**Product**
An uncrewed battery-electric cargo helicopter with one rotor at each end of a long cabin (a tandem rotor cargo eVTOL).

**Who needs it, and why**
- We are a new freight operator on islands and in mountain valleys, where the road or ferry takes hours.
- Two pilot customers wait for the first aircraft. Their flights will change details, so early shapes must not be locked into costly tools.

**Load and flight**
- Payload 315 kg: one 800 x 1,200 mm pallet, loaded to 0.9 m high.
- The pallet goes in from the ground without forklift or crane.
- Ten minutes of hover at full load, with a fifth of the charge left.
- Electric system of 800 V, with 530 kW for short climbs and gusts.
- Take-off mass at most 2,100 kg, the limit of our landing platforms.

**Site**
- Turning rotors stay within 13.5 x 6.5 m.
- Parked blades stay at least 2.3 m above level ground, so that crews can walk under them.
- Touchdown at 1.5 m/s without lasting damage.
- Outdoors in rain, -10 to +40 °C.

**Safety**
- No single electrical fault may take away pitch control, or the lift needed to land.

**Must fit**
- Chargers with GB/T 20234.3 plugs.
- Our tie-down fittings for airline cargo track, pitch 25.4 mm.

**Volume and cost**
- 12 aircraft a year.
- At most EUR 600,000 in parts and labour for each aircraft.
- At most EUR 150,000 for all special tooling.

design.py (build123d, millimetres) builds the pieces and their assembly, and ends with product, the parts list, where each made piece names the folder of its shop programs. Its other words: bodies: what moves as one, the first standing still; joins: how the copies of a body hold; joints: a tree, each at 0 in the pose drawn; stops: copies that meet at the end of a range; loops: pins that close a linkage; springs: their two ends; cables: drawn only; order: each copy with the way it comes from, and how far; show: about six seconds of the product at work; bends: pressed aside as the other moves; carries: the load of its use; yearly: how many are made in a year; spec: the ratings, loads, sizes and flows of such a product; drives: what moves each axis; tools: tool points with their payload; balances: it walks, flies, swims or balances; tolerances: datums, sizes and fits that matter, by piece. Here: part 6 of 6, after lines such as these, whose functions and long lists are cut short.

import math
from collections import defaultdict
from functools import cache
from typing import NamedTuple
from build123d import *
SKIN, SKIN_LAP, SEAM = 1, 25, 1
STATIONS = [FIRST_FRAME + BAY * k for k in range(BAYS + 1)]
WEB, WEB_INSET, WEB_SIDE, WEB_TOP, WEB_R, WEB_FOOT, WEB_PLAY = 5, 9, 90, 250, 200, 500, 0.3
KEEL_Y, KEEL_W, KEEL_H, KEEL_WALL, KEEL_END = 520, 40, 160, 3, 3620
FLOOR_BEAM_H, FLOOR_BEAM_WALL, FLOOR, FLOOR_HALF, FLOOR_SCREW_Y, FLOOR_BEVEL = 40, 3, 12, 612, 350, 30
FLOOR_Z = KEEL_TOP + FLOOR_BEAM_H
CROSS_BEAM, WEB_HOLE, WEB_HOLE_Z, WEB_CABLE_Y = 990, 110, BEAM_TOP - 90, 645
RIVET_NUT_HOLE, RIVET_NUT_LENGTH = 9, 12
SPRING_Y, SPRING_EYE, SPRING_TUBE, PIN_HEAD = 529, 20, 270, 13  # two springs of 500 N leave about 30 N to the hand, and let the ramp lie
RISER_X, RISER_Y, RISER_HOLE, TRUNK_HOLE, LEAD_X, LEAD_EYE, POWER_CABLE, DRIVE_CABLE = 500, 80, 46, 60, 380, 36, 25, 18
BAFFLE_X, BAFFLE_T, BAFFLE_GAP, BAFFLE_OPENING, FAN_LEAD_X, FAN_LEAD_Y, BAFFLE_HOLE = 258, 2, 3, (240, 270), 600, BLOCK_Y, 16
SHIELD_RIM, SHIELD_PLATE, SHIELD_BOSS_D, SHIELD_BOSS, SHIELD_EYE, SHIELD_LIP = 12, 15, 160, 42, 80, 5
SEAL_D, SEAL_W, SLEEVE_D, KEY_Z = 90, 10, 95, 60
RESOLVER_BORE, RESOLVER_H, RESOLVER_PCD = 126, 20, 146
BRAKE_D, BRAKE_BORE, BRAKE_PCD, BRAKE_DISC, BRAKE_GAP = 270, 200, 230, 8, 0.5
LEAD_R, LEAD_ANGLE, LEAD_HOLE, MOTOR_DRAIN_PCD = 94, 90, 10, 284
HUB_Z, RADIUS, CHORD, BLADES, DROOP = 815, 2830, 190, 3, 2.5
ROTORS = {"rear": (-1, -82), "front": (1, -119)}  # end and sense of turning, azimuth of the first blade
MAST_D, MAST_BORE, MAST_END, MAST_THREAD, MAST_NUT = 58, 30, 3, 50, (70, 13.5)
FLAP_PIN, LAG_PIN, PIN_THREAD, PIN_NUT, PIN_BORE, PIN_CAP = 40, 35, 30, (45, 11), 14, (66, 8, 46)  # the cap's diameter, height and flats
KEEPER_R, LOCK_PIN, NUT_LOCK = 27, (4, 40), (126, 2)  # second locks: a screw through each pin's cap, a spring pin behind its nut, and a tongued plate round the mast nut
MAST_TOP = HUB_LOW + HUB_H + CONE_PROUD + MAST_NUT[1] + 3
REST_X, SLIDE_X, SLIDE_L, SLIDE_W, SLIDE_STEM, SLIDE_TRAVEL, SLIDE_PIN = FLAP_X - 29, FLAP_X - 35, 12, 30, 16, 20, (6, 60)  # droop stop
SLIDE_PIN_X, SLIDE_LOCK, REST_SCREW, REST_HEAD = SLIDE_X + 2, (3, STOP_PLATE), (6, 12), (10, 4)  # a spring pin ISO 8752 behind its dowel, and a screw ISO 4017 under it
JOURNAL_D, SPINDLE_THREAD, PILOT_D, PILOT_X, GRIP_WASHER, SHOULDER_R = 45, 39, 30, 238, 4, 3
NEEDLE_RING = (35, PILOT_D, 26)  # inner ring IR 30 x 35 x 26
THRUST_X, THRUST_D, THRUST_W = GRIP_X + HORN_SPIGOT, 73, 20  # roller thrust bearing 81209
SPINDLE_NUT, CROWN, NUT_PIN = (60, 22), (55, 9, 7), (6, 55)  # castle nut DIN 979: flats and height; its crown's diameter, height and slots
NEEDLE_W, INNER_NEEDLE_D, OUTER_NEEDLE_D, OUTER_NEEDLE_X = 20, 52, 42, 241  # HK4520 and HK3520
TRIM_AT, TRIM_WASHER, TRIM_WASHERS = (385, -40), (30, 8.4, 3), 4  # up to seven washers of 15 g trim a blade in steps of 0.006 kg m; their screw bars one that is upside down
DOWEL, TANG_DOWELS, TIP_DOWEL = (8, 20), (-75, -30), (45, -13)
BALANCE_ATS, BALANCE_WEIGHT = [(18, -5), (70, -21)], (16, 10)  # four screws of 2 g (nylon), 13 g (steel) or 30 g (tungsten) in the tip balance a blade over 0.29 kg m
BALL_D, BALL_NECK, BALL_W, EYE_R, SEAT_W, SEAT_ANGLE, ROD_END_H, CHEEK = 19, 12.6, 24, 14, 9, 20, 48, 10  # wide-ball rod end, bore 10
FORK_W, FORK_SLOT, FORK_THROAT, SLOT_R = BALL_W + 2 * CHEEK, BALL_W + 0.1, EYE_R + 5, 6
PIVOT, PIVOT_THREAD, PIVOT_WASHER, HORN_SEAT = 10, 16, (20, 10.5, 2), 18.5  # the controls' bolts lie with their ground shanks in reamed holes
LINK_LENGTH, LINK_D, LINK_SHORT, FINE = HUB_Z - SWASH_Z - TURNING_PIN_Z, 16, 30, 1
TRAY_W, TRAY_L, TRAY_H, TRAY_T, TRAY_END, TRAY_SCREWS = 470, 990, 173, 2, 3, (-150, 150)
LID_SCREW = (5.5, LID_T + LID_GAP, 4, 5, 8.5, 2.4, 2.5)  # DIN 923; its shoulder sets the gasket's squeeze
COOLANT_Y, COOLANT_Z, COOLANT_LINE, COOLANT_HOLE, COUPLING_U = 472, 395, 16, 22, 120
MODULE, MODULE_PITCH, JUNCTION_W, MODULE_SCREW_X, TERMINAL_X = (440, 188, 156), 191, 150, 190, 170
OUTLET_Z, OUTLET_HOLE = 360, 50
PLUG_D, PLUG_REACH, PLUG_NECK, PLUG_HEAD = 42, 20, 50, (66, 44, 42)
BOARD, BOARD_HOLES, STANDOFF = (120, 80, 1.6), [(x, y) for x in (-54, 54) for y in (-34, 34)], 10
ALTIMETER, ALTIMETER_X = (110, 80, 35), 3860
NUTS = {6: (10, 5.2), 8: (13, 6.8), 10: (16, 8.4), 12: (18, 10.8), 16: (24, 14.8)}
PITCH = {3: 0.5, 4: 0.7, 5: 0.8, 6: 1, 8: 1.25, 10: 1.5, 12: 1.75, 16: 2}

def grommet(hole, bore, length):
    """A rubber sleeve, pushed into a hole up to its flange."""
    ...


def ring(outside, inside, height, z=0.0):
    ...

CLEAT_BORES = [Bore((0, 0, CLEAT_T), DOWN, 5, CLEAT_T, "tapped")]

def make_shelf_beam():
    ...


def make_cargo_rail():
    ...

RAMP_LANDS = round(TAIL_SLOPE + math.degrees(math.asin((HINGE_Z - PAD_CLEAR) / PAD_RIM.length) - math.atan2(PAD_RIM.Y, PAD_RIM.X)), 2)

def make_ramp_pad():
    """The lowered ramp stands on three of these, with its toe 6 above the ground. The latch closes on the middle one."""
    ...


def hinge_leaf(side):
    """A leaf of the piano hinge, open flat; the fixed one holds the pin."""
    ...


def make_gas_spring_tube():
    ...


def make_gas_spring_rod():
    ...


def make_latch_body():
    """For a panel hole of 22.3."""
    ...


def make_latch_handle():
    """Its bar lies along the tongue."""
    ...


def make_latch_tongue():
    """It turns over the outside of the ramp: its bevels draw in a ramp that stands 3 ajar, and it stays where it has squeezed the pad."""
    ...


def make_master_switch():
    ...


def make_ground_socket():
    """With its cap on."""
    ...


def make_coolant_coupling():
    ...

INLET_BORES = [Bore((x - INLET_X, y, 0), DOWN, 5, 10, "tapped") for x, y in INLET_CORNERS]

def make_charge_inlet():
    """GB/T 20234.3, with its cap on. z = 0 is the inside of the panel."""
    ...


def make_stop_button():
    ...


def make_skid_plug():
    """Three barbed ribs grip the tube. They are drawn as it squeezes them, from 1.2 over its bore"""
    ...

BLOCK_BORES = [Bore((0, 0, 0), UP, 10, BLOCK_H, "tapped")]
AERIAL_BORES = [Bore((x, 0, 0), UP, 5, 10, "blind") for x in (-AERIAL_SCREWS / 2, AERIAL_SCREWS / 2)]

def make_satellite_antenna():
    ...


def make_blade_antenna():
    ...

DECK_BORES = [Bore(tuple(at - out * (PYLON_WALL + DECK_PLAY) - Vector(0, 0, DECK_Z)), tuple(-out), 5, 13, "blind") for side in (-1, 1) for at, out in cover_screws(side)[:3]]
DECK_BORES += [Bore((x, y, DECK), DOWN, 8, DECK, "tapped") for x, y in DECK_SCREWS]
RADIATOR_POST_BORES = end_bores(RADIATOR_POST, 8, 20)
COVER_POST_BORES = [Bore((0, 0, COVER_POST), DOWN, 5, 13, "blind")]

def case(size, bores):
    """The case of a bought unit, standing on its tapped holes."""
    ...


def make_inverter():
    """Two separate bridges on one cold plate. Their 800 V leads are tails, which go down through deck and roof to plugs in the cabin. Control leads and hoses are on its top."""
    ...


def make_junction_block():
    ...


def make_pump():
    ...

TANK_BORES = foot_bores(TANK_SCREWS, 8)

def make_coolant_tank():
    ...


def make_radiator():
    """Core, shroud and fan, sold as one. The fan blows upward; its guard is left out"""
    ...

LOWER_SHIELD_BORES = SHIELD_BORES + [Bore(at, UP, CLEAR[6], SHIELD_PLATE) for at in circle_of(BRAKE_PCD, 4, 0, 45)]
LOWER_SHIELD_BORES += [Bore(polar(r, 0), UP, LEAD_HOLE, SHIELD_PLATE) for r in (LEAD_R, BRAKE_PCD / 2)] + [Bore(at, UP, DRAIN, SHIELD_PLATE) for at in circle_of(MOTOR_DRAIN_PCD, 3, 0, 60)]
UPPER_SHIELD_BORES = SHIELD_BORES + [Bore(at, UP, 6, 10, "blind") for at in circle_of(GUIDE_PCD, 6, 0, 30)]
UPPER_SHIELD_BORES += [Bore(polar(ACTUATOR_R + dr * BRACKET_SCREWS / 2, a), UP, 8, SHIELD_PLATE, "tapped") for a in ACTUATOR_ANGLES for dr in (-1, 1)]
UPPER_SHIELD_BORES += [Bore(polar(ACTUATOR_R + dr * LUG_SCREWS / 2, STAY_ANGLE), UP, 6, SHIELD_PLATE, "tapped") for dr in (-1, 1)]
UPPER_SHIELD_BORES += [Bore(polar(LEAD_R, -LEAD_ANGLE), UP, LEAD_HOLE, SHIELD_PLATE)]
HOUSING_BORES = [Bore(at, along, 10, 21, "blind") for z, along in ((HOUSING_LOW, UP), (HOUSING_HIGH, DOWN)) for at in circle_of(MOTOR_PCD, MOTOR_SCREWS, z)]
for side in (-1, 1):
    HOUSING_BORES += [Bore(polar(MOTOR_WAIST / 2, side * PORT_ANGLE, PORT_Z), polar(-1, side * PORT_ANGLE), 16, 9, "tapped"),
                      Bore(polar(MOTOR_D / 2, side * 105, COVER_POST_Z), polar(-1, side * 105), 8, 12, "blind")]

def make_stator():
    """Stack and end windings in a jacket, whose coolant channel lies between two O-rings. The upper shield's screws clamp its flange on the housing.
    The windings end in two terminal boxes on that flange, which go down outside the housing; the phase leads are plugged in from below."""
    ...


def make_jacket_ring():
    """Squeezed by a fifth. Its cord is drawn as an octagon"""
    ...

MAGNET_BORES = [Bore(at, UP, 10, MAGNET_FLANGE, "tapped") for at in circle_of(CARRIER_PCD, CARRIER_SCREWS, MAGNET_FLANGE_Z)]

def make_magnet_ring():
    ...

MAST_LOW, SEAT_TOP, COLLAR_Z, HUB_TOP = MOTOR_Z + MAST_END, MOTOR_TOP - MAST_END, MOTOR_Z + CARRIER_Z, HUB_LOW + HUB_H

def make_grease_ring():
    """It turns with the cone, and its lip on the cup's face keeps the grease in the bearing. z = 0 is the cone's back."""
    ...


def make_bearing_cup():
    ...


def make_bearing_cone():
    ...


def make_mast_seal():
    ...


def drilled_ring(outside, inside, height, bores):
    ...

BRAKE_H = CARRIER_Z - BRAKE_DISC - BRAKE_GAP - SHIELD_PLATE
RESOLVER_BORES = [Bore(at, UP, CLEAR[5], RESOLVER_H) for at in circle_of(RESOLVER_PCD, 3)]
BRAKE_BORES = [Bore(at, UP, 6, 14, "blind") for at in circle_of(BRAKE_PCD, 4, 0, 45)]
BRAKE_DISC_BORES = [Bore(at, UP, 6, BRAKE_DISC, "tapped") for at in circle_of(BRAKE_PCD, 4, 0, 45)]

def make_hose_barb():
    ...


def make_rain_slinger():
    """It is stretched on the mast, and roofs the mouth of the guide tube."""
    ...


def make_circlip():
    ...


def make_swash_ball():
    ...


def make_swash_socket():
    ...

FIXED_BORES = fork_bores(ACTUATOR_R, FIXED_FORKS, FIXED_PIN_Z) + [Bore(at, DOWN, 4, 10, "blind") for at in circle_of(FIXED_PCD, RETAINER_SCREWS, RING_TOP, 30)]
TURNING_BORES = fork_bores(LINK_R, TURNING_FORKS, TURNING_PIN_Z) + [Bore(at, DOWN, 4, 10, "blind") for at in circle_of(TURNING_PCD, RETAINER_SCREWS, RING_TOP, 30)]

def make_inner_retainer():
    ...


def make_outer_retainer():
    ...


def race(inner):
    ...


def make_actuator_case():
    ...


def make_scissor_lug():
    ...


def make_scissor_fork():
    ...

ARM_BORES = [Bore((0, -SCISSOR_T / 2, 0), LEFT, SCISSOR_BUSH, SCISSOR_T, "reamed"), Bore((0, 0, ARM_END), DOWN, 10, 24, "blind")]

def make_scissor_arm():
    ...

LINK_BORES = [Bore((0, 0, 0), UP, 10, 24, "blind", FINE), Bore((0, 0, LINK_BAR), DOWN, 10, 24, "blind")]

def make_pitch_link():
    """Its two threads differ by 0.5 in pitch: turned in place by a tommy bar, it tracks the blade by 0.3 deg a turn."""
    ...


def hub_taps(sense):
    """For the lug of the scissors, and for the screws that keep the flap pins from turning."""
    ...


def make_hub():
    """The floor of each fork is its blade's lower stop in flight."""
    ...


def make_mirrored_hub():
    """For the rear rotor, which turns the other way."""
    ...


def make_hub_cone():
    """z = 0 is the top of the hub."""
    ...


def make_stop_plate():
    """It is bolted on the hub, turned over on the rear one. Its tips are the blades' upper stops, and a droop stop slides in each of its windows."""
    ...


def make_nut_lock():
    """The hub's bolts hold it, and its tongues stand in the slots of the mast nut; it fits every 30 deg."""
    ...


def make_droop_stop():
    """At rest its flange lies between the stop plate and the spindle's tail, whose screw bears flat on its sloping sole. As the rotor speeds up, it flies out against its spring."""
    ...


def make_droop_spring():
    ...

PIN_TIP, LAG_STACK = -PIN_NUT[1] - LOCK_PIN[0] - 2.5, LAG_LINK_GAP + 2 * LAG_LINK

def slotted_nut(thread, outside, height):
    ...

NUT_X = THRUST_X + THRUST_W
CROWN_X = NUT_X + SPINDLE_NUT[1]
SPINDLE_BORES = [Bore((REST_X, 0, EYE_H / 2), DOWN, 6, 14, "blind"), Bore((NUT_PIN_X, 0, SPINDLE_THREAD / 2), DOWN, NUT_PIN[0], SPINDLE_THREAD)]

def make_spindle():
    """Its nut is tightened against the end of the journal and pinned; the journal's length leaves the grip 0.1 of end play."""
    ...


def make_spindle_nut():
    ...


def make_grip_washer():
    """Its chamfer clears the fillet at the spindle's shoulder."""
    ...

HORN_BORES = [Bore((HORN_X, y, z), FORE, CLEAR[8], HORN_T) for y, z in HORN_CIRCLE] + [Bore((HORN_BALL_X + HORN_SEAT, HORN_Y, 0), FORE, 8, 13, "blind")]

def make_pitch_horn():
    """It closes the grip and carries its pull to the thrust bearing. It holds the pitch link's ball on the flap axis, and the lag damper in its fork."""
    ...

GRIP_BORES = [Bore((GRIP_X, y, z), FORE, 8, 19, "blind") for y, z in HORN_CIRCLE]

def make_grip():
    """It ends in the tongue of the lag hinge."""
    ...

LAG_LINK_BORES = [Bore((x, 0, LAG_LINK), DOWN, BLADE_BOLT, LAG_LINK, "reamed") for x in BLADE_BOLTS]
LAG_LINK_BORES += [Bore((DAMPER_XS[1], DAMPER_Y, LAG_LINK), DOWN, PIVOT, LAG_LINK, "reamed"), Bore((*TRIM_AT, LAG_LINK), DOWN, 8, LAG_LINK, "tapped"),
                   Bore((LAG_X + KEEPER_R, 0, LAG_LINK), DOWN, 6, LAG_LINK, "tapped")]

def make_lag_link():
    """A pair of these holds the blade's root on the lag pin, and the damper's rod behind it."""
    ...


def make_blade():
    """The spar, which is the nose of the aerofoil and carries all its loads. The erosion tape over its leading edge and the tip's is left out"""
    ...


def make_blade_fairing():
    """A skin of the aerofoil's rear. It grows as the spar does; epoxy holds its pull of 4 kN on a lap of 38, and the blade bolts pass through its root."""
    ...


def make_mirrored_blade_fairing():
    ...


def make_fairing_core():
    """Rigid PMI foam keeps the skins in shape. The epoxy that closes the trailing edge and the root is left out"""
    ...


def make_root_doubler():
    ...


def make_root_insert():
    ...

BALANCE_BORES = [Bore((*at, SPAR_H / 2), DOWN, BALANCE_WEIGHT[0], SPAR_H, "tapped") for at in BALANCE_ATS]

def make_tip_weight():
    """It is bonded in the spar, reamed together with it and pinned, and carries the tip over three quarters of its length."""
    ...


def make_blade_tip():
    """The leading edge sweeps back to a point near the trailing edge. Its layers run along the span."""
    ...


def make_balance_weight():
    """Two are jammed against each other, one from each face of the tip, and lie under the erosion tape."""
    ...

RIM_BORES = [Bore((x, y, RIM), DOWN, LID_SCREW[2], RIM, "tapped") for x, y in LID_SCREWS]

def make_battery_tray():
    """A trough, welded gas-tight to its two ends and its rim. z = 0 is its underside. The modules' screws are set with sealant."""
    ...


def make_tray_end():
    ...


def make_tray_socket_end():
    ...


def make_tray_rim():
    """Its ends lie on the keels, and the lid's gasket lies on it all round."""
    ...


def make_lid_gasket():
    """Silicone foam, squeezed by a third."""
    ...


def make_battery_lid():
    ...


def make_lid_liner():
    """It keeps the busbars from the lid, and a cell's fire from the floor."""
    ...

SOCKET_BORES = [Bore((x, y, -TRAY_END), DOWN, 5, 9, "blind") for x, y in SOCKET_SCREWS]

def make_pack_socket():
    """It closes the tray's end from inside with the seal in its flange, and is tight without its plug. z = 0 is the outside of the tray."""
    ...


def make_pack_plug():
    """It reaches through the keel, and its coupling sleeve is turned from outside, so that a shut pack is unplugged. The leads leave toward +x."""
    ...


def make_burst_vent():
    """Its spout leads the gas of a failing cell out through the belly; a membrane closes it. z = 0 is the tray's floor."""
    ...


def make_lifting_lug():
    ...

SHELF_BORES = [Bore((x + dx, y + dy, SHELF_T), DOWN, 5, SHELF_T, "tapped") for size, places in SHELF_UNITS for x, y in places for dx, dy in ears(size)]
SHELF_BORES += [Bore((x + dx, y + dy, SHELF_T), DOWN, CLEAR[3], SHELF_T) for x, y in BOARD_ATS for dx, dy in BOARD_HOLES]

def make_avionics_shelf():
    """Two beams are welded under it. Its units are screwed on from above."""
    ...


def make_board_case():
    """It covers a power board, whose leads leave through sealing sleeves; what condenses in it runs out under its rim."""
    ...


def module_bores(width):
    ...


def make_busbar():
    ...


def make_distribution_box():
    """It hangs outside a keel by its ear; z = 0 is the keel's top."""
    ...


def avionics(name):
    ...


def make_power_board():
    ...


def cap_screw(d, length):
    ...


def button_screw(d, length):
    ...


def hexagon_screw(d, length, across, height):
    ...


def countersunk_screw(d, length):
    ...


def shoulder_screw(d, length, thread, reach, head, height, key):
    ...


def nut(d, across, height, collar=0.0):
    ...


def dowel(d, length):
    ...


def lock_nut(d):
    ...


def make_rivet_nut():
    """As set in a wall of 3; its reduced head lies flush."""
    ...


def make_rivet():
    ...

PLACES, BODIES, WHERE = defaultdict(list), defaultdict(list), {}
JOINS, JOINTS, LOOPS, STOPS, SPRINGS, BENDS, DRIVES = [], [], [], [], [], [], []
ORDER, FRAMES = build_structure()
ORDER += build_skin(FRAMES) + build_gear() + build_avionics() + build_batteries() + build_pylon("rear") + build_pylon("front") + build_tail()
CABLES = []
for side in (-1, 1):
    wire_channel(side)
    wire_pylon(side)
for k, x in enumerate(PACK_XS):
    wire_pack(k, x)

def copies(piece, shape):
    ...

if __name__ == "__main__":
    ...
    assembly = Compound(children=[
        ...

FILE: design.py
        *copies("Scissor lug", make_scissor_lug()),  # Scissor lug
        *copies("Scissor fork", make_scissor_fork()),  # Scissor fork
        *copies("Scissor arm", make_scissor_arm()),  # Scissor arm
        *copies("Pitch link", make_pitch_link()),  # Pitch link
        *copies("Hub", make_hub()),  # Hub
        *copies("Mirrored hub", make_mirrored_hub()),  # Mirrored hub
        *copies("Nut lock", make_nut_lock()),  # Nut lock
        *copies("Rain slinger", make_rain_slinger()),  # Rain slinger
        *copies("Hub cone", make_hub_cone()),  # Hub cone
        *copies("Droop stop", make_droop_stop()),  # Droop stop
        *copies("Droop spring", make_droop_spring()),  # Droop spring
        *copies("Lag link", make_lag_link()),  # Lag link
        *copies("Pitch horn", make_pitch_horn()),  # Pitch horn
        *copies("Grip", make_grip()),  # Grip
        *copies("Inner retainer", make_inner_retainer()),  # Inner retainer
        *copies("Outer retainer", make_outer_retainer()),  # Outer retainer
        *copies("Stop plate", make_stop_plate()),  # Stop plate
        *copies("Spindle", make_spindle()),  # Spindle
        *copies("Blade", make_blade()),  # Blade
        *copies("Blade fairing", make_blade_fairing()),  # Blade fairing
        *copies("Mirrored blade fairing", make_mirrored_blade_fairing()),  # Mirrored blade fairing
        *copies("Fairing core", make_fairing_core()),  # Fairing core
        *copies("Balance weight", make_balance_weight()),  # Balance weight
        *copies("Root doubler", make_root_doubler()),  # Root doubler
        *copies("Root insert", make_root_insert()),  # Root insert
        *copies("Tip weight", make_tip_weight()),  # Tip weight
        *copies("Blade tip", make_blade_tip()),  # Blade tip
        *copies("Battery tray", make_battery_tray()),  # Battery tray
        *copies("Tray end", make_tray_end()),  # Tray end
        *copies("Tray socket end", make_tray_socket_end()),  # Tray socket end
        *copies("Tray rim", make_tray_rim()),  # Tray rim
        *copies("Lid gasket", make_lid_gasket()),  # Lid gasket
        *copies("Pack socket", make_pack_socket()),  # Pack socket
        *copies("Pack plug", make_pack_plug()),  # Pack plug
        *copies("Lid screw", shoulder_screw(*LID_SCREW)),  # Lid screw
        *copies("Battery lid", make_battery_lid()),  # Battery lid
        *copies("Lid liner", make_lid_liner()),  # Lid liner
        *copies("Lifting lug", make_lifting_lug()),  # Lifting lug
        *copies("Burst vent", make_burst_vent()),  # Burst vent
        *copies("Avionics shelf", make_avionics_shelf()),  # Avionics shelf
        *copies("Shelf beam", make_shelf_beam()),  # Shelf beam
        *copies("Board case", make_board_case()),  # Board case
        *copies("Busbar", make_busbar()),  # Busbar
        *copies("Power board", make_power_board()),  # Power board
        *copies("Cargo rail", make_cargo_rail()),  # Cargo rail
        *copies("Satellite antenna", make_satellite_antenna()),  # Satellite antenna
        *copies("Blade antenna", make_blade_antenna()),  # Blade antenna
        *copies("Web grommet", grommet(WEB_HOLE, WEB_HOLE - 6, WEB + 2)),  # Web grommet
        *copies("Riser grommet", grommet(RISER_HOLE, 2 * DRIVE_CABLE + 2, SKIN + 3)),  # Riser grommet
        *copies("Trunk grommet", grommet(TRUNK_HOLE, 40, SKIN + 3)),  # Trunk grommet
        *copies("Hose grommet", grommet(COOLANT_HOLE, COOLANT_LINE, TRAY_T + 2)),  # Hose grommet
        *copies("Blind grommet", grommet(COOLANT_HOLE, 0, TRAY_T + 2)),  # Blind grommet
        *copies("Baffle grommet", grommet(BAFFLE_HOLE, 8, BAFFLE_T + 2)),  # Baffle grommet
        *copies("Lead grommet", grommet(LEAD_HOLE, 5, 10)),  # Lead grommet
        *copies("Jacket ring", make_jacket_ring()),  # Jacket ring

        *copies("Ramp pad", make_ramp_pad()),  # Ramp pad
        *copies("Rivet nut", make_rivet_nut()),  # Rivet nut
        *copies("Cable bush", grommet(OUTLET_HOLE, OUTLET_HOLE - 6, KEEL_W)),  # Cable bush
        *copies("Skid plug", make_skid_plug()),  # Skid plug
        *copies("Hinge fixed leaf", hinge_leaf(-1)),  # Hinge fixed leaf
        *copies("Hinge ramp leaf", hinge_leaf(1)),  # Hinge ramp leaf
        *copies("Rivet", make_rivet()),  # Rivet
        *copies("Gas spring tube", make_gas_spring_tube()),  # Gas spring tube
        *copies("Gas spring rod", make_gas_spring_rod()),  # Gas spring rod
        *copies("Latch body", make_latch_body()),  # Latch body
        *copies("Latch handle", make_latch_handle()),  # Latch handle
        *copies("Latch tongue", make_latch_tongue()),  # Latch tongue
        *copies("Stop button", make_stop_button()),  # Stop button
        *copies("Master switch", make_master_switch()),  # Master switch
        *copies("Ground socket", make_ground_socket()),  # Ground socket
        *copies("Charge inlet", make_charge_inlet()),  # Charge inlet
        *copies("Coolant coupling", make_coolant_coupling()),  # Coolant coupling
        *copies("Panel nut", nut(22, 27, 5)),  # Panel nut
        *copies("Inverter", make_inverter()),  # Inverter
        *copies("Junction block", make_junction_block()),  # Junction block
        *copies("Coolant pump", make_pump()),  # Coolant pump
        *copies("Coolant tank", make_coolant_tank()),  # Coolant tank
        *copies("Radiator", make_radiator()),  # Radiator
        *copies("Hose barb", make_hose_barb()),  # Hose barb
        *copies("Stator", make_stator()),  # Stator
        *copies("Magnet ring", make_magnet_ring()),  # Magnet ring
        *copies("Bearing cup", make_bearing_cup()),  # Bearing cup
        *copies("Bearing cone", make_bearing_cone()),  # Bearing cone
        *copies("Mast seal", make_mast_seal()),  # Mast seal
        *copies("Grease ring", make_grease_ring()),  # Grease ring
        *copies("Resolver stator", drilled_ring(SHIELD_BOSS_D, RESOLVER_BORE, RESOLVER_H, RESOLVER_BORES)),  # Resolver stator
        *copies("Resolver rotor", ring(RESOLVER_BORE - 1.5, SLEEVE_D + 0.05, RESOLVER_H - 8)),  # Resolver rotor
        *copies("Brake magnet", drilled_ring(BRAKE_D, BRAKE_BORE, BRAKE_H, BRAKE_BORES)),  # Brake magnet
        *copies("Brake disc", drilled_ring(BRAKE_D, BRAKE_BORE, BRAKE_DISC, BRAKE_DISC_BORES)),  # Brake disc
        *copies("Circlip", make_circlip()),  # Circlip
        *copies("Swash ball", make_swash_ball()),  # Swash ball
        *copies("Swash socket", make_swash_socket()),  # Swash socket
        *copies("Swash bearing inner", race(True)),  # Swash bearing inner
        *copies("Swash bearing outer", race(False)),  # Swash bearing outer
        *copies("Actuator case", make_actuator_case()),  # Actuator case
        *copies("Grip washer", make_grip_washer()),  # Grip washer
        *copies("Inner needle bearing", ring(INNER_NEEDLE_D, JOURNAL_D, NEEDLE_W)),  # Inner needle bearing
        *copies("Outer needle bearing", ring(OUTER_NEEDLE_D, NEEDLE_RING[0], NEEDLE_W)),  # Outer needle bearing
        *copies("Needle ring", ring(NEEDLE_RING[0] - 0.03, *NEEDLE_RING[1:])),  # Needle ring
        *copies("Thrust bearing seat", ring(THRUST_D, JOURNAL_D + 2, THRUST_W / 3)),  # Thrust bearing seat
        *copies("Thrust bearing race", ring(THRUST_D, JOURNAL_D, 2 * THRUST_W / 3)),  # Thrust bearing race
        *copies("Spindle nut", make_spindle_nut()),  # Spindle nut
        *copies("Spring pin", ring(NUT_PIN[0], NUT_PIN[0] - 2.4, NUT_PIN[1])),  # Spring pin
        *copies("Spring pin 3x12", ring(SLIDE_LOCK[0], SLIDE_LOCK[0] - 1.2, SLIDE_LOCK[1])),  # Spring pin 3x12
        *copies("Lock pin", ring(LOCK_PIN[0], LOCK_PIN[0] - 1.6, LOCK_PIN[1])),  # Lock pin
        *copies("Pin nut", slotted_nut(PIN_THREAD, *PIN_NUT)),  # Pin nut
        *copies("Mast nut", slotted_nut(MAST_THREAD, *MAST_NUT)),  # Mast nut
        *copies("Shoulder screw 8x20", shoulder_screw(8, SPRING_EYE, 6, 11, PIN_HEAD, 5.5, 4)),  # Shoulder screw 8x20
        *copies("Cell module", case(MODULE, module_bores(MODULE[1]))),  # Cell module
        *copies("Junction unit", case((MODULE[0], JUNCTION_W, MODULE[2]), module_bores(JUNCTION_W))),  # Junction unit
        *copies("Distribution box", make_distribution_box()),  # Distribution box
        *copies("Flight computer", avionics("Flight computer")),  # Flight computer
        *copies("Radio", avionics("Radio")),  # Radio
        *copies("Converter", avionics("Converter")),  # Converter
        *copies("Backup battery", avionics("Backup battery")),  # Backup battery
        *copies("Fuse box", avionics("Fuse box")),  # Fuse box
        *copies("Radar altimeter", case(ALTIMETER, [])),  # Radar altimeter
        *copies("Standoff", nut(3, 5.5, STANDOFF)),  # Standoff
        *copies("Lock nut M8", lock_nut(8)),  # Lock nut M8
        *copies("Lock nut M10", lock_nut(10)),  # Lock nut M10
        *copies("Lock nut M12", lock_nut(12)),  # Lock nut M12
        *copies("Lock nut M16", lock_nut(16)),  # Lock nut M16
        *copies("Nut M6", nut(6, *NUTS[6])),  # Nut M6
        *copies("Jam nut M10", nut(10, 16, 5)),  # Jam nut M10
        *copies("Jam nut M10x1", nut(10, 16, 5)),  # Jam nut M10x1
        *copies("Dowel 6x60", dowel(*SLIDE_PIN)),  # Dowel 6x60
        *copies("Dowel 8x20", dowel(*DOWEL)),  # Dowel 8x20
        *copies("Trim washer", ring(*TRIM_WASHER)),  # Trim washer
        *copies("Wide washer M5", ring(15, 5.3, 1.2)),  # Wide washer M5
        *copies("Wide washer M6", ring(18, 6.4, 1.6)),  # Wide washer M6
        *copies("Washer M12", ring(24, 13, 2.5)),  # Washer M12
        *copies("Washer M16", ring(30, 17, 3)),  # Washer M16
        *copies("Screw M3x6", cap_screw(3, 6)),  # Screw M3x6
        *copies("Screw M3x10", cap_screw(3, 10)),  # Screw M3x10
        *copies("Screw M4x12", cap_screw(4, 12)),  # Screw M4x12
        *copies("Screw M5x12", cap_screw(5, 12)),  # Screw M5x12
        *copies("Screw M5x35", cap_screw(5, 35)),  # Screw M5x35
        *copies("Screw M6x12", cap_screw(6, 12)),  # Screw M6x12
        *copies("Screw M6x16", cap_screw(6, 16)),  # Screw M6x16
        *copies("Screw M6x20", cap_screw(6, 20)),  # Screw M6x20
        *copies("Screw M6x25", cap_screw(6, 25)),  # Screw M6x25
        *copies("Screw M8x16", cap_screw(8, 16)),  # Screw M8x16
        *copies("Screw M8x20", cap_screw(8, 20)),  # Screw M8x20
        *copies("Screw M8x25", cap_screw(8, 25)),  # Screw M8x25
        *copies("Screw M8x40", cap_screw(8, 40)),  # Screw M8x40
        *copies("Screw M8x45", cap_screw(8, 45)),  # Screw M8x45
        *copies("Screw M10x30", cap_screw(10, 30)),  # Screw M10x30
        *copies("Screw M10x40", cap_screw(10, 40)),  # Screw M10x40
        *copies("Washer M10", ring(*PIVOT_WASHER)),  # Washer M10
        *copies("Screw M10x90", cap_screw(10, 90)),  # Screw M10x90
        *copies("Screw M10x130", cap_screw(10, 130)),  # Screw M10x130
        *copies("Screw M16x210", cap_screw(16, 210)),  # Screw M16x210
        *copies("Button screw M5x10", button_screw(5, 10)),  # Button screw M5x10
        *copies("Button screw M5x16", button_screw(5, 16)),  # Button screw M5x16
        *copies("Button screw M6x12", button_screw(6, 12)),  # Button screw M6x12
        *copies("Button screw M6x30", button_screw(6, 30)),  # Button screw M6x30
        *copies("Hexagon screw M6x12", hexagon_screw(*REST_SCREW, *REST_HEAD)),  # Hexagon screw M6x12
        *copies("Countersunk screw M6x30", countersunk_screw(6, 30)),  # Countersunk screw M6x30
    ])


def thread(male, d, pitch, low, high):
    return [{"male": male, "d": d, "pitch": pitch, "from": [0, 0, low], "to": [0, 0, high]}]


def tapped(bores):
    return [{"male": False, "d": b.d, "pitch": b.pitch, "from": list(b.at), "to": list(Vector(b.at) + Vector(b.along) * b.depth)} for b in bores if b.kind in ("tapped", "blind")]


def made(folder, material, finish, **more):
    return {"folder": folder, "material": material, "finish": finish, **more}


def bought(name, material, finish, grams, **more):
    return {"bought": name, "material": material, "finish": finish, "grams": grams, **more}


def swash(collective, cyclic):
    """Both swashplates' lift and lateral tilt; the tilt is opposite at the two ends when the aircraft yaws."""
    return {f"{name} {joint}": value for name, (end, _) in ROTORS.items() for joint, value in (("collective", collective), ("cyclic.tilt", 0), ("cyclic.lean", end * cyclic))}


def blades(joint, value):
    return {f"{name} {joint} {k + 1}": value for name in ROTORS for k in range(BLADES)}


def spin(turns):
    return {f"{name} rotor": 360 * turns for name in ROTORS}


ACTUATOR = "duplex flight control actuator 28 V 300 W, brushless with ball screw, two windings each with its own driver, position sensor and plug, 2500 N, 80 mm/s, stroke 60"
MOTOR = "frameless torque motor 430 x 200, flanged aluminium cooling jacket with two terminal boxes, four windings, 800 V, 2500 N m, 4300 N m peak"
DAMPER = "hydraulic damper 36, eyes 160 apart with spherical bearings 10, stroke 20, 35 N s/mm, relieved at 4 kN"

product = {
    "name": "Tandem rotor cargo eVTOL",
    "yearly": 12,
    "pieces": {
        "Side skin": made("side_skin", "aluminium 5052-H32", "#3a3b40 paint"),
        "Service skin": made("service_skin", "aluminium 5052-H32", "#3a3b40 paint"),
        "Short side skin": made("short_side_skin", "aluminium 5052-H32", "#3a3b40 paint"),
        "Aft skin right": made("aft_skin_right", "aluminium 5052-H32", "#3a3b40 paint"),
        "Aft skin left": made("aft_skin_left", "aluminium 5052-H32", "#3a3b40 paint"),
        "Tail skin right": made("tail_skin_right", "aluminium 5052-H32", "#3a3b40 paint"),
        "Tail skin left": made("tail_skin_left", "aluminium 5052-H32", "#3a3b40 paint"),
        "Rear roof skin": made("rear_roof_skin", "aluminium 5052-H32", "#3a3b40 paint"),
        "Middle roof skin": made("middle_roof_skin", "aluminium 5052-H32", "#3a3b40 paint"),
        "Front roof skin": made("front_roof_skin", "aluminium 5052-H32", "#3a3b40 paint"),
        "Rear belly skin": made("rear_belly_skin", "aluminium 5052-H32", "#3a3b40 paint"),
        "Front belly skin": made("front_belly_skin", "aluminium 5052-H32", "#3a3b40 paint"),
        "Roof strap": made("roof_strap", "aluminium 5052-H32", "aluminium"),
        "Belly strap": made("belly_strap", "aluminium 5052-H32", "aluminium"),
        "Aerial doubler": made("aerial_doubler", "aluminium 5052-H32", "aluminium"),
        "Service plate": made("service_plate", "aluminium 5052-H32", "aluminium"),
        "Tail plate": made("tail_plate", "aluminium 5052-H32", "#3a3b40 paint"),
        "Ramp skin": made("ramp_skin", "aluminium 5052-H32", "#3a3b40 paint"),
        "Window": made("window", "PC", "#10121c plastic"),
        "Window seal": made("window_seal", "rubber EPDM", "black rubber"),
        "Nose": made("nose", "ABS", "#33343a paint"),
        "Nose panel": made("nose_panel", "PC", "#10121c plastic"),
        "Nose trim": made("nose_trim", "rubber EPDM", "grey rubber"),
        "Nose cleat": made("nose_cleat", "aluminium 6061-T6", "aluminium", threads=tapped(CLEAT_BORES)),
        "Pylon cover left": made("pylon_cover_left", "ABS", "black plastic"),
        "Pylon cover right": made("pylon_cover_right", "ABS", "black plastic"),
        "Ring frame": made("ring_frame", "aluminium 6061-T6", "aluminium"),
        "Sill arch": made("sill_arch", "aluminium 6061-T6", "aluminium"),
        "Tail arch": made("tail_arch", "aluminium 6061-T6", "aluminium"),
        "Cabin bulkhead": made("cabin_bulkhead", "aluminium 6061-T6", "aluminium"),
        "Tail bulkhead": made("tail_bulkhead", "aluminium 6061-T6", "aluminium"),
        "Nose bulkhead": made("nose_bulkhead", "aluminium 6061-T6", "aluminium"),
        "Keel beam": made("keel_beam", "aluminium 6061-T6", "aluminium"),
        "Floor beam": made("floor_beam", "aluminium 6061-T6", "aluminium"),
        "Drive beam": made("drive_beam", "aluminium 6061-T6", "aluminium"),
        "Roof beam": made("roof_beam", "aluminium 6061-T6", "aluminium"),
        "Stringer": made("stringer", "aluminium 6061-T6", "aluminium"),
        "Tail post": made("tail_post", "aluminium 6061-T6", "aluminium"),
        "Tail strut": made("tail_strut", "aluminium 6061-T6", "aluminium"),
        "Tail tie": made("tail_tie", "aluminium 6061-T6", "aluminium"),
        "Tail gusset": made("tail_gusset", "aluminium 6061-T6", "aluminium"),
        "Bay doubler": made("bay_doubler", "aluminium 5052-H32", "aluminium"),
        "Sill plate": made("sill_plate", "aluminium 6061-T6", "aluminium"),
        "Ramp rib": made("ramp_rib", "aluminium 6061-T6", "aluminium"),
        "Ramp horn": made("ramp_horn", "aluminium 6061-T6", "aluminium"),
        "Spring anchor": made("spring_anchor", "aluminium 6061-T6", "aluminium"),
        "Ramp stop": made("ramp_stop", "aluminium 6061-T6", "aluminium"),
        "Cross beam": made("cross_beam", "aluminium 6061-T6", "aluminium"),
        "Gear block": made("gear_block", "aluminium 6061-T6", "aluminium", threads=tapped(BLOCK_BORES)),
        "Ramp tread": made("ramp_tread", "aluminium 5052-H32", "aluminium"),
        "Floor panel": made("floor_panel", "plywood", "birch"),
        "Rear floor panel": made("rear_floor_panel", "plywood", "birch"),
        "Cross tube": made("cross_tube", "alloy steel 42CrMo4", "black paint"),
        "Skid": made("skid", "structural steel S355", "black paint"),
        "Gear clamp": made("gear_clamp", "aluminium 6061-T6", "black anodised aluminium"),
        "Pylon foot": made("pylon_foot", "aluminium 6061-T6", "grey anodised aluminium"),
        "Drive deck": made("drive_deck", "aluminium 6061-T6", "grey anodised aluminium", threads=tapped(DECK_BORES)),
        "Baffle": made("baffle", "aluminium 5052-H32", "aluminium"),
        "Radiator post": made("radiator_post", "aluminium 6061-T6", "grey anodised aluminium", threads=tapped(RADIATOR_POST_BORES)),
        "Cover post": made("cover_post", "aluminium 6061-T6", "grey anodised aluminium", threads=tapped(COVER_POST_BORES) + thread(True, 8, PITCH[8], -10, -2.5)),
        "Lower shield": made("lower_shield", "aluminium 6061-T6", "grey anodised aluminium", threads=tapped(LOWER_SHIELD_BORES)),
        "Upper shield": made("upper_shield", "aluminium 6061-T6", "grey anodised aluminium", threads=tapped(UPPER_SHIELD_BORES)),
        "Cup liner": made("cup_liner", "steel C45", "steel"),
        "Motor housing": made("motor_housing", "aluminium 6061-T6", "grey anodised aluminium", threads=tapped(HOUSING_BORES)),
        "Guide tube": made("guide_tube", "aluminium 6061-T6", "grey anodised aluminium"),
        "Rotor carrier": made("rotor_carrier", "aluminium 7075-T6", "aluminium"),
        "Mast": made("mast", "alloy steel 42CrMo4", "zinc steel", threads=thread(True, MAST_THREAD, 1.5, HUB_TOP + 3, MAST_TOP)),
        "Short sleeve": made("short_sleeve", "steel C45", "steel"),
        "Long sleeve": made("long_sleeve", "steel C45", "steel"),
        "Fixed ring": made("fixed_ring", "aluminium 7075-T6", "grey anodised aluminium", threads=tapped(FIXED_BORES)),
        "Turning ring": made("turning_ring", "aluminium 7075-T6", "grey anodised aluminium", threads=tapped(TURNING_BORES)),
        "Actuator bracket": made("actuator_bracket", "aluminium 7075-T6", "grey anodised aluminium"),
        "Scissor lug": made("scissor_lug", "aluminium 7075-T6", "grey anodised aluminium"),
        "Scissor fork": made("scissor_fork", "aluminium 7075-T6", "grey anodised aluminium"),
        "Scissor arm": made("scissor_arm", "aluminium 7075-T6", "grey anodised aluminium", threads=tapped(ARM_BORES)),
        "Pitch link": made("pitch_link", "aluminium 7075-T6", "grey anodised aluminium", threads=tapped(LINK_BORES)),
        "Hub": made("hub", "aluminium 7075-T6", "grey anodised aluminium", threads=tapped(hub_taps(1))),
        "Mirrored hub": made("mirrored_hub", "aluminium 7075-T6", "grey anodised aluminium", threads=tapped(hub_taps(-1))),
        "Nut lock": made("nut_lock", "stainless steel 304", "stainless steel"),
        "Rain slinger": made("rain_slinger", "rubber EPDM", "black rubber"),
        "Hub cone": made("hub_cone", "stainless steel 304", "stainless steel"),
        "Droop stop": made("droop_stop", "stainless steel 304", "stainless steel"),
        "Droop spring": made("droop_spring", "stainless steel 304", "stainless steel"),
        "Flap pin": made("flap_pin", "case-hardening steel 16MnCr5", "ground steel", threads=thread(True, PIN_THREAD, 1.5, PIN_TIP, -2.5)),
        "Lag pin": made("lag_pin", "case-hardening steel 16MnCr5", "ground steel", threads=thread(True, PIN_THREAD, 1.5, PIN_TIP, -2.5)),
        "Lag link": made("lag_link", "aluminium 7075-T6", "grey anodised aluminium", threads=tapped(LAG_LINK_BORES)),
        "Pitch horn": made("pitch_horn", "aluminium 7075-T6", "grey anodised aluminium", threads=tapped(HORN_BORES)),
        "Grip": made("grip", "aluminium 7075-T6", "grey anodised aluminium", threads=tapped(GRIP_BORES)),
        "Inner retainer": made("inner_retainer", "stainless steel 304", "stainless steel"),
        "Outer retainer": made("outer_retainer", "stainless steel 304", "stainless steel"),
        "Stop plate": made("stop_plate", "aluminium 6061-T6", "grey anodised aluminium"),
        "Spindle": made("spindle", "alloy steel 42CrMo4", "zinc steel", threads=[{"male": True, "d": SPINDLE_THREAD, "pitch": 1.5, "from": [NUT_X + 3, 0, 0], "to": [CROWN_X, 0, 0]}, *tapped(SPINDLE_BORES)]),
        "Blade": made("blade", "aluminium 6061-T6", "#d9d9de paint"),
        "Blade fairing": made("blade_fairing", "aluminium 5052-H32", "#d9d9de paint"),
        "Mirrored blade fairing": made("mirrored_blade_fairing", "aluminium 5052-H32", "#d9d9de paint"),
        "Fairing core": made("fairing_core", "foam", "#d9d9de plastic"),
        "Root doubler": made("root_doubler", "aluminium 6063-T6", "aluminium"),
        "Root insert": made("root_insert", "aluminium 6061-T6", "aluminium"),
        "Tip weight": made("tip_weight", "aluminium 7075-T6", "aluminium", threads=tapped(BALANCE_BORES)),
        "Blade tip": made("blade_tip", "ASA", "#d9d9de plastic"),
        "Battery tray": made("battery_tray", "aluminium 5052-H32", "aluminium"),
        "Tray end": made("tray_end", "aluminium 5052-H32", "aluminium"),
        "Tray socket end": made("tray_socket_end", "aluminium 5052-H32", "aluminium"),
        "Tray rim": made("tray_rim", "aluminium 6061-T6", "aluminium", threads=tapped(RIM_BORES)),
        "Lid gasket": made("lid_gasket", "foam", "grey rubber"),
        "Battery lid": made("battery_lid", "aluminium 5052-H32", "aluminium"),
        "Lid liner": made("lid_liner", "silicone", "grey rubber"),
        "Lifting lug": made("lifting_lug", "aluminium 5052-H32", "aluminium"),
        "Avionics shelf": made("avionics_shelf", "aluminium 6061-T6", "aluminium", threads=tapped(SHELF_BORES)),
        "Shelf beam": made("shelf_beam", "aluminium 6061-T6", "aluminium"),
        "Board case": made("board_case", "ASA", "grey plastic"),
        "Busbar": made("busbar", "copper", "tin"),
        "Power board": made("power_board", "FR4", "green"),
        "Cargo rail": bought("heavy duty airline cargo track 34 x 28, hollow, pitch 25.4, 5514 long", "aluminium 6061-T6", "aluminium", 6800),
        "Satellite antenna": bought("satellite navigation antenna 210 with two elements and two ports, 5 V", "ASA", "dark grey plastic", 650, threads=tapped(AERIAL_BORES)),
        "Blade antenna": bought("blade antenna for the data link, with two elements and two ports", "ASA", "dark grey plastic", 250, threads=tapped(AERIAL_BORES)),
        "Web grommet": bought("edge grommet for a hole of 110", "rubber EPDM", "black rubber", 14),
        "Riser grommet": bought("twin sealing grommet for a hole of 46 and two cables of 18", "rubber EPDM", "black rubber", 10),
        "Trunk grommet": bought("multiple sealing grommet for a hole of 60 and four cables", "rubber EPDM", "black rubber", 16),
        "Hose grommet": bought("sealing grommet for a hole of 22 and a hose of 16", "silicone", "black rubber", 2),
        "Blind grommet": bought("blind grommet for a hole of 22", "silicone", "black rubber", 3),
        "Baffle grommet": bought("grommet for a hole of 16 and a cable of 8", "rubber EPDM", "black rubber", 1),
        "Burst vent": bought("push-in burst vent with breather membrane for a battery case, hole 24, opens at 0.04 bar", "silicone", "black rubber", 5),
        "Nose gasket": bought("self-adhesive EPDM sponge strip 8 x 5, 5950 long", "foam", "black rubber", 40),
        "Pack socket": bought("sealed flange socket 1000 V 250 A, two poles with interlock and eight signal contacts, keyed, IP67", "aluminium", "orange plastic", 260,
                              threads=tapped(SOCKET_BORES) + thread(False, PLUG_D, 1.5, -PLUG_REACH, 0)),
        "Pack plug": bought("angled plug 1000 V 250 A with coupling sleeve, two poles with interlock and eight signal contacts, keyed, IP67", "aluminium", "orange plastic", 420,
                            threads=thread(True, PLUG_D, 1.5, -PLUG_REACH, 0)),
        "Lid screw": bought("shoulder screw DIN 923 M4 x 4 with hexagon socket, stainless", "stainless steel 304", "stainless steel", 2, threads=thread(True, 4, PITCH[4], -LID_SCREW[3], -1.1)),
        "Clamp rubber": bought("rubber half shell for a pipe clamp of 52 and a tube of 42.4, 40 wide", "rubber EPDM", "black rubber", 17),
        "Lead grommet": bought("sealing sleeve for a hole of 10 and a cable of 4 to 5", "rubber EPDM", "black rubber", 1),
        "Jacket ring": bought("O-ring 420 x 4, EPDM 70", "rubber EPDM", "black rubber", 20),
        "Ramp pad": bought("rubber pad 40 x 8, to be bonded on", "rubber EPDM", "black rubber", 12),
        "Rivet nut": bought("blind rivet nut M6, reduced head, sheet 0.5-3, steel", "mild steel S235", "zinc steel", 3.5, threads=thread(False, 6, PITCH[6], -RIVET_NUT_LENGTH, -5), set=True),
        "Cable bush": bought("grommet sleeve for a hole of 50, 42 long", "rubber EPDM", "black rubber", 22),
        "Skid plug": bought("tube plug for round tube 60 x 3", "HDPE", "black plastic", 14),
        "Hinge fixed leaf": bought("heavy piano hinge 76 x 2.5, 900 long, stainless", "stainless steel 304", "stainless steel", 900),
        "Hinge ramp leaf": bought("heavy piano hinge 76 x 2.5, 900 long, stainless", "stainless steel 304", "stainless steel", 770),
        "Rivet": bought("blind rivet 4.8 x 10, dome, stainless", "stainless steel 304", "stainless steel", 2.5, set=True),
        "Gas spring tube": bought("gas spring 8/18 with eyes and a stop collar, 485 long, stroke 200, 500 N", "mild steel S235", "black paint", 160),
        "Gas spring rod": bought("gas spring 8/18 with eyes and a stop collar, 485 long, stroke 200, 500 N", "steel C45", "chrome", 115),
        "Latch body": bought("quarter-turn latch with locking T-handle and bevelled outside tongue, hole 22", "zinc", "black paint", 45, threads=thread(True, 22, 1.5, -15, -0.5)),
        "Latch handle": bought("quarter-turn latch with locking T-handle and bevelled outside tongue, hole 22", "zinc", "black paint", 160),
        "Latch tongue": bought("quarter-turn latch with locking T-handle and bevelled outside tongue, hole 22", "stainless steel 304", "stainless steel", 120),
        "Stop button": bought("emergency stop button 22 mm, 40 mm head, twist release, 2 NC", "PA6", "red plastic", 56, threads=thread(True, 22, 1.5, -13, -0.5)),
        "Master switch": bought("key switch 22 mm, off and on, 2 NO, IP66", "PA6", "black plastic", 70, threads=thread(True, 22, 1.5, -13, -0.5)),
        "Ground socket": bought("ground power socket 22 mm, 28 V, two pairs of poles of 20 A, keyed, with cap, IP67", "PA6", "black plastic", 50, threads=thread(True, 22, 1.5, -13, -0.5)),
        "Charge inlet": bought("DC charge inlet GB/T 20234.3, 1000 V 250 A, with cap", "PA6-GF30", "black plastic", 900, threads=tapped(INLET_BORES)),
        "Coolant coupling": bought("dry-break bulkhead coupling M22 x 1.5 for hose 10, with cap", "brass C360", "nickel", 110, threads=thread(True, 22, 1.5, -13, -0.5)),
        "Panel nut": bought("panel nut M22 x 1.5", "brass C360", "nickel", 12, threads=thread(False, 22, 1.5, 0, 5)),
        "Inverter": bought("twin silicon carbide inverter 800 V 2 x 80 kW, separate links and controls with two supply and CAN ports, liquid cooled", "aluminium", "aluminium", 10500),
        "Junction block": bought("sealed power distribution module 28 V 80 A with eight fused and switched outputs and CAN", "PA6-GF30", "black plastic", 600),
        "Coolant pump": bought("coolant pump 28 V 120 W with two diode inputs", "PA6-GF30", "black plastic", 1300),
        "Coolant tank": bought("coolant expansion tank 0.4 l with pressure cap and bleed port, filled", "aluminium", "aluminium", 650, threads=tapped(TANK_BORES)),
        "Radiator": bought("radiator 250 x 300 x 50 with fan 28 V 400 W, two diode inputs and finger guard", "aluminium", "black paint", 7000),
        "Hose barb": bought("hose barb M16 x 2 for hose 16", "brass C360", "brass", 45, threads=thread(True, 16, PITCH[16], -8, 0)),
        "Stator": bought(MOTOR, "laminated silicon steel and copper", "copper", 78000),
        "Magnet ring": bought(MOTOR, "steel ring with neodymium magnets", "nickel", 25000, threads=tapped(MAGNET_BORES)),
        "Bearing cup": bought("tapered bearing 30214, bore 70, outside 125, 132 kN", "bearing steel 100Cr6", "ground steel", 412),
        "Bearing cone": bought("tapered bearing 30214, bore 70, outside 125, 132 kN", "bearing steel 100Cr6", "ground steel", 838),
        "Mast seal": bought("rotary shaft seal 70 x 90 x 10, type AS with dust lip, nbr", "rubber", "black rubber", 55),
        "Grease ring": bought("Nilos ring 30214 AV", "mild steel S235", "zinc steel", 22),
        "Resolver stator": bought("frameless resolver stator 160 x 20, 7 V", "laminated silicon steel and copper", "copper", 750),
        "Resolver rotor": bought("frameless resolver rotor 124, bore 95", "laminated silicon steel", "steel", 450),
        "Brake magnet": bought("magnet of a power-on disc brake 270, 28 V 60 W, 300 N m", "steel and copper", "zinc steel", 6500, threads=tapped(BRAKE_BORES)),
        "Brake disc": bought("sprung armature of a power-on disc brake 270", "mild steel S235", "steel", 1700, threads=tapped(BRAKE_DISC_BORES)),
        "Circlip": bought("shaft circlip DIN 471 80 x 2.5, groove 76.5 x 2.65", "spring steel", "blackened steel", 28),
        "Swash ball": bought("spherical plain bearing GE80 FW, 80 x 130 x 75, PTFE lined bore and sphere", "bearing steel 100Cr6", "chrome", 2000),
        "Swash socket": bought("spherical plain bearing GE80 FW, 80 x 130 x 75, PTFE lined bore and sphere", "bearing steel 100Cr6", "ground steel", 1400),
        "Swash bearing inner": bought("sealed four-point ball bearing, bore 150, outside 176, 13 wide, 23 kN", "bearing steel 100Cr6", "ground steel", 280),
        "Swash bearing outer": bought("sealed four-point ball bearing, bore 150, outside 176, 13 wide, 23 kN", "bearing steel 100Cr6", "ground steel", 270),
        "Actuator case": bought(ACTUATOR, "aluminium", "black anodised aluminium", 1750),
        "Actuator rod": bought(ACTUATOR, "stainless steel", "chrome", 300),
        "Actuator ball": bought(ACTUATOR, "bearing steel 100Cr6", "chrome", 18),
        "Rod end": bought("rod end M10 with wide ball 24, male, bore 10, 14 kN", "alloy steel 42CrMo4", "zinc steel", 40, threads=thread(True, 10, PITCH[10], -ROD_END_H, -EYE_R - 2)),
        "Rod end ball": bought("rod end M10 with wide ball 24, male, bore 10, 14 kN", "bearing steel 100Cr6", "chrome", 18),
        "Fine rod end": bought("rod end M10 x 1 with wide ball 24, male, bore 10, 14 kN", "alloy steel 42CrMo4", "zinc steel", 40, threads=thread(True, 10, FINE, -ROD_END_H, -EYE_R - 2)),
        "Fine rod end ball": bought("rod end M10 x 1 with wide ball 24, male, bore 10, 14 kN", "bearing steel 100Cr6", "chrome", 18),
        "Damper case": bought(DAMPER, "aluminium", "black anodised aluminium", 380),
        "Damper rod": bought(DAMPER, "stainless steel", "chrome", 110),
        "Damper ball": bought(DAMPER, "bearing steel 100Cr6", "chrome", 18),
        "Wide damper ball": bought(DAMPER, "bearing steel 100Cr6", "chrome", 24),
        "Scissor bush": bought("flanged plain bush 10 x 12 x 7, flange 18, plastic", "PA6", "dark grey plastic", 0.6),
        "Lag bush": bought("flanged composite bush 35 x 39 x 20, flange 47", "steel, bronze and PTFE", "tin", 42),
        "Flap bearing": bought("needle bearing RNA 69/32 UU, 40 x 52 x 37, sealed and greased, 80 kN static", "bearing steel 100Cr6", "ground steel", 170),
        "Flap washer": bought("composite thrust washer 40 x 66 x 1.5", "steel, bronze and PTFE", "tin", 24),
        "Grip washer": bought("bronze thrust washer 45 x 62 x 4, chamfered bore", "bronze", "bronze", 43),
        "Inner needle bearing": bought("drawn cup needle bearing HK4520, 45 x 52 x 20, sealed", "bearing steel 100Cr6", "ground steel", 56),
        "Outer needle bearing": bought("drawn cup needle bearing HK3520, 35 x 42 x 20, sealed", "bearing steel 100Cr6", "ground steel", 44),
        "Needle ring": bought("needle bearing inner ring IR 30 x 35 x 26", "bearing steel 100Cr6", "ground steel", 52),
        "Thrust bearing seat": bought("cylindrical roller thrust bearing 81209, 45 x 73 x 20", "bearing steel 100Cr6", "ground steel", 110),
        "Thrust bearing race": bought("cylindrical roller thrust bearing 81209, 45 x 73 x 20", "bearing steel 100Cr6", "ground steel", 200),
        "Spindle nut": bought("castle nut DIN 979 M39 x 1.5, class 05", "alloy steel 42CrMo4", "blackened steel", 400, threads=thread(False, SPINDLE_THREAD, 1.5, 0, SPINDLE_NUT[1])),
        "Spring pin": bought("spring pin ISO 8752 6 x 55", "spring steel", "blackened steel", 7),
        "Spring pin 3x12": bought("spring pin ISO 8752 3 x 12", "spring steel", "blackened steel", 0.4),
        "Lock pin": bought("spring pin ISO 8752 4 x 40", "spring steel", "blackened steel", 2.4),
        "Pin nut": bought("self-locking slotted nut GUK 6, M30 x 1.5", "alloy steel 42CrMo4", "zinc steel", 65, threads=thread(False, PIN_THREAD, 1.5, 0, PIN_NUT[1])),
        "Mast nut": bought("self-locking slotted nut GUK 10, M50 x 1.5", "alloy steel 42CrMo4", "zinc steel", 140, threads=thread(False, MAST_THREAD, 1.5, 0, MAST_NUT[1])),

        "Blade bolt": bought("shoulder screw 16 x 60, M12, ISO 7379, 12.9", "alloy steel 12.9", "zinc steel", 142, threads=thread(True, 12, PITCH[12], -18, -4)),
        "Pivot bolt 10x44": bought("close-tolerance bolt M10, ground shank 10 f7, grip 44, thread 16, 12.9", "alloy steel 12.9", "zinc steel", 47, threads=thread(True, PIVOT, PITCH[PIVOT], -FORK_W - PIVOT_THREAD, -FORK_W)),
        "Pivot bolt 10x60": bought("close-tolerance bolt M10, ground shank 10 f7, grip 60, thread 16, 12.9", "alloy steel 12.9", "zinc steel", 57, threads=thread(True, PIVOT, PITCH[PIVOT], -LAG_STACK - PIVOT_THREAD, -LAG_STACK)),
        "Balance weight": bought("threaded balance weight M16 x 10 with hexagon socket, stainless", "stainless steel 304", "stainless steel", 13, threads=thread(True, BALANCE_WEIGHT[0], PITCH[16], 0, BALANCE_WEIGHT[1])),
        "Shoulder screw 10x40": bought("shoulder screw 10 x 40, M8, ISO 7379, 12.9", "alloy steel 12.9", "zinc steel", 39, threads=thread(True, 8, PITCH[8], -13, -2.8)),
        "Shoulder screw 8x20": bought("shoulder screw 8 x 20, M6, ISO 7379, 12.9", "alloy steel 12.9", "zinc steel", 15, threads=thread(True, 6, PITCH[6], -11, -2.4)),
        "Cell module": bought("lithium battery module 200 V 5.6 kWh 250 A with cold plate, protection, monitoring board and thermistors", "lithium cells in aluminium", "#3565a8 plastic", 24500, threads=tapped(module_bores(MODULE[1]))),
        "Junction unit": bought("battery junction unit 800 V 250 A with master board, fuse, precharge, service plug and two contactors", "aluminium", "orange plastic", 4500, threads=tapped(module_bores(JUNCTION_W))),
        "Distribution box": bought("distribution box 800 V with two separate buses of 250 A, each with fuses, insulation monitor and charge contactor, and CAN", "aluminium", "aluminium", 5400),
        "Flight computer": bought("flight computer with inertial and air data sensors, 28 V 25 W", "aluminium", "black anodised aluminium", 900),
        "Radio": bought("data link radio with satellite receiver, 28 V 20 W", "aluminium", "aluminium", 450),
        "Converter": bought("isolated converter 800 V to 28 V 3 kW, with a charging output 7 A", "aluminium", "aluminium", 4300),
        "Backup battery": bought("lithium battery 26 V 15 Ah 120 A with charge input, protection, thermistor, fuse and CAN", "lithium cells in plastic", "black plastic", 4000),
        "Fuse box": bought("fuse box 28 V 150 A with three ideal-diode inputs, remote switch with hold input, two fuses of 80 A and one of 10 A", "PA6-GF30", "black plastic", 700),
        "Radar altimeter": bought("radar altimeter 28 V 10 W with two ports", "aluminium", "grey plastic", 350),
        "Standoff": bought("hexagon standoff M3 x 10, tapped through", "brass C360", "nickel", 1.6, threads=thread(False, 3, PITCH[3], 0, STANDOFF)),
        "Lock nut M8": {"bought": "ISO7040 M8"},
        "Lock nut M10": {"bought": "ISO7040 M10"},
        "Lock nut M12": {"bought": "ISO7040 M12"},
        "Lock nut M16": {"bought": "ISO7040 M16"},
        "Nut M6": {"bought": "ISO4032 M6"},
        "Jam nut M10": {"bought": "ISO4035 M10"},
        "Jam nut M10x1": {"bought": "ISO4035 M10x1"},
        "Dowel 6x60": {"bought": "ISO2338 6x60"},
        "Dowel 8x20": {"bought": "ISO2338 8x20"},
        "Trim washer": bought("washer 8.4 x 30 x 3", "stainless steel 304", "stainless steel", 15),
        "Wide washer M5": bought("wide washer ISO 7093 M5, 5.3 x 15 x 1.2", "stainless steel 304", "blackened steel", 1.4),
        "Wide washer M6": bought("wide washer ISO 7093 M6, 6.4 x 18 x 1.6", "stainless steel 304", "stainless steel", 2.8),
        "Washer M10": {"bought": "ISO7089 M10"},
        "Washer M12": {"bought": "ISO7089 M12"},
        "Washer M16": {"bought": "ISO7089 M16"},
        "Screw M3x6": {"bought": "ISO4762 M3x6"},
        "Screw M3x10": {"bought": "ISO4762 M3x10"},
        "Screw M4x12": {"bought": "ISO4762 M4x12"},
        "Screw M5x12": {"bought": "ISO4762 M5x12"},
        "Screw M5x35": {"bought": "ISO4762 M5x35"},
        "Screw M6x12": {"bought": "ISO4762 M6x12"},
        "Screw M6x16": {"bought": "ISO4762 M6x16"},
        "Screw M6x20": {"bought": "ISO4762 M6x20"},
        "Screw M6x25": {"bought": "ISO4762 M6x25"},
        "Screw M8x16": {"bought": "ISO4762 M8x16"},
        "Screw M8x20": {"bought": "ISO4762 M8x20"},
        "Screw M8x25": {"bought": "ISO4762 M8x25"},
        "Screw M8x40": {"bought": "ISO4762 M8x40"},
        "Screw M8x45": bought("socket head screw M8 x 45, threaded to the head", "stainless steel 304", "stainless steel", 21, threads=thread(True, 8, PITCH[8], -45, -2)),
        "Screw M10x30": {"bought": "ISO4762 M10x30"},
        "Screw M10x40": {"bought": "ISO4762 M10x40"},
        "Screw M10x90": {"bought": "ISO4762 M10x90"},
        "Screw M10x130": {"bought": "ISO4762 M10x130"},
        "Screw M16x210": {"bought": "ISO4762 M16x210"},
        "Button screw M5x10": {"bought": "ISO7380 M5x10"},
        "Button screw M5x16": {"bought": "ISO7380 M5x16"},
        "Button screw M6x12": {"bought": "ISO7380 M6x12"},
        "Button screw M6x30": {"bought": "ISO7380 M6x30"},
        "Hexagon screw M6x12": {"bought": "ISO4017 M6x12"},
        "Countersunk screw M6x30": {"bought": "ISO10642 M6x30"},
    },
    "bodies": dict(BODIES),
    "joins": JOINS,
    "joints": JOINTS,
    "loops": LOOPS,
    "stops": STOPS,
    "springs": SPRINGS,
    "bends": BENDS,
    "drives": DRIVES,
    "cables": CABLES,
    "order": ORDER,
    "tolerances": {"together": [["Blade", "Tip weight"]]},
    "tools": [{"on": "Floor panel-2", "at": [STATIONS[6], 0, FLOOR_Z + FLOOR], "payload_kg": 315}],
    "carries": [{"on": ["Floor panel-1", "Floor panel-2", "Floor panel-3"], "newtons": 3090}],
    "balances": True,
    "show": [
        {"move": {"latch": 90}, "seconds": 0.3},
        {"move": {"ramp": -RAMP_LANDS}, "seconds": 0.9},
        {"move": {"ramp": 0}, "seconds": 0.9},
        {"move": {"latch": 0}, "seconds": 0.3},
        {"move": {**spin(0.2), **blades("flap", DROOP), **blades("droop stop", SLIDE_TRAVEL)}, "seconds": 0.8, "steady": True},
        {"move": {**spin(0.6), **blades("flap", 7), **blades("lag", 1.5), **swash(23.5, 0)}, "seconds": 1.4, "steady": True},
        {"move": {**spin(1), **blades("flap", 6.5), **blades("lag", 0.5), **swash(20, 5)}, "seconds": 1.4, "steady": True},
    ],
    "spec": {"grams": 1585000, "volts": 800, "watts": 530000},
}
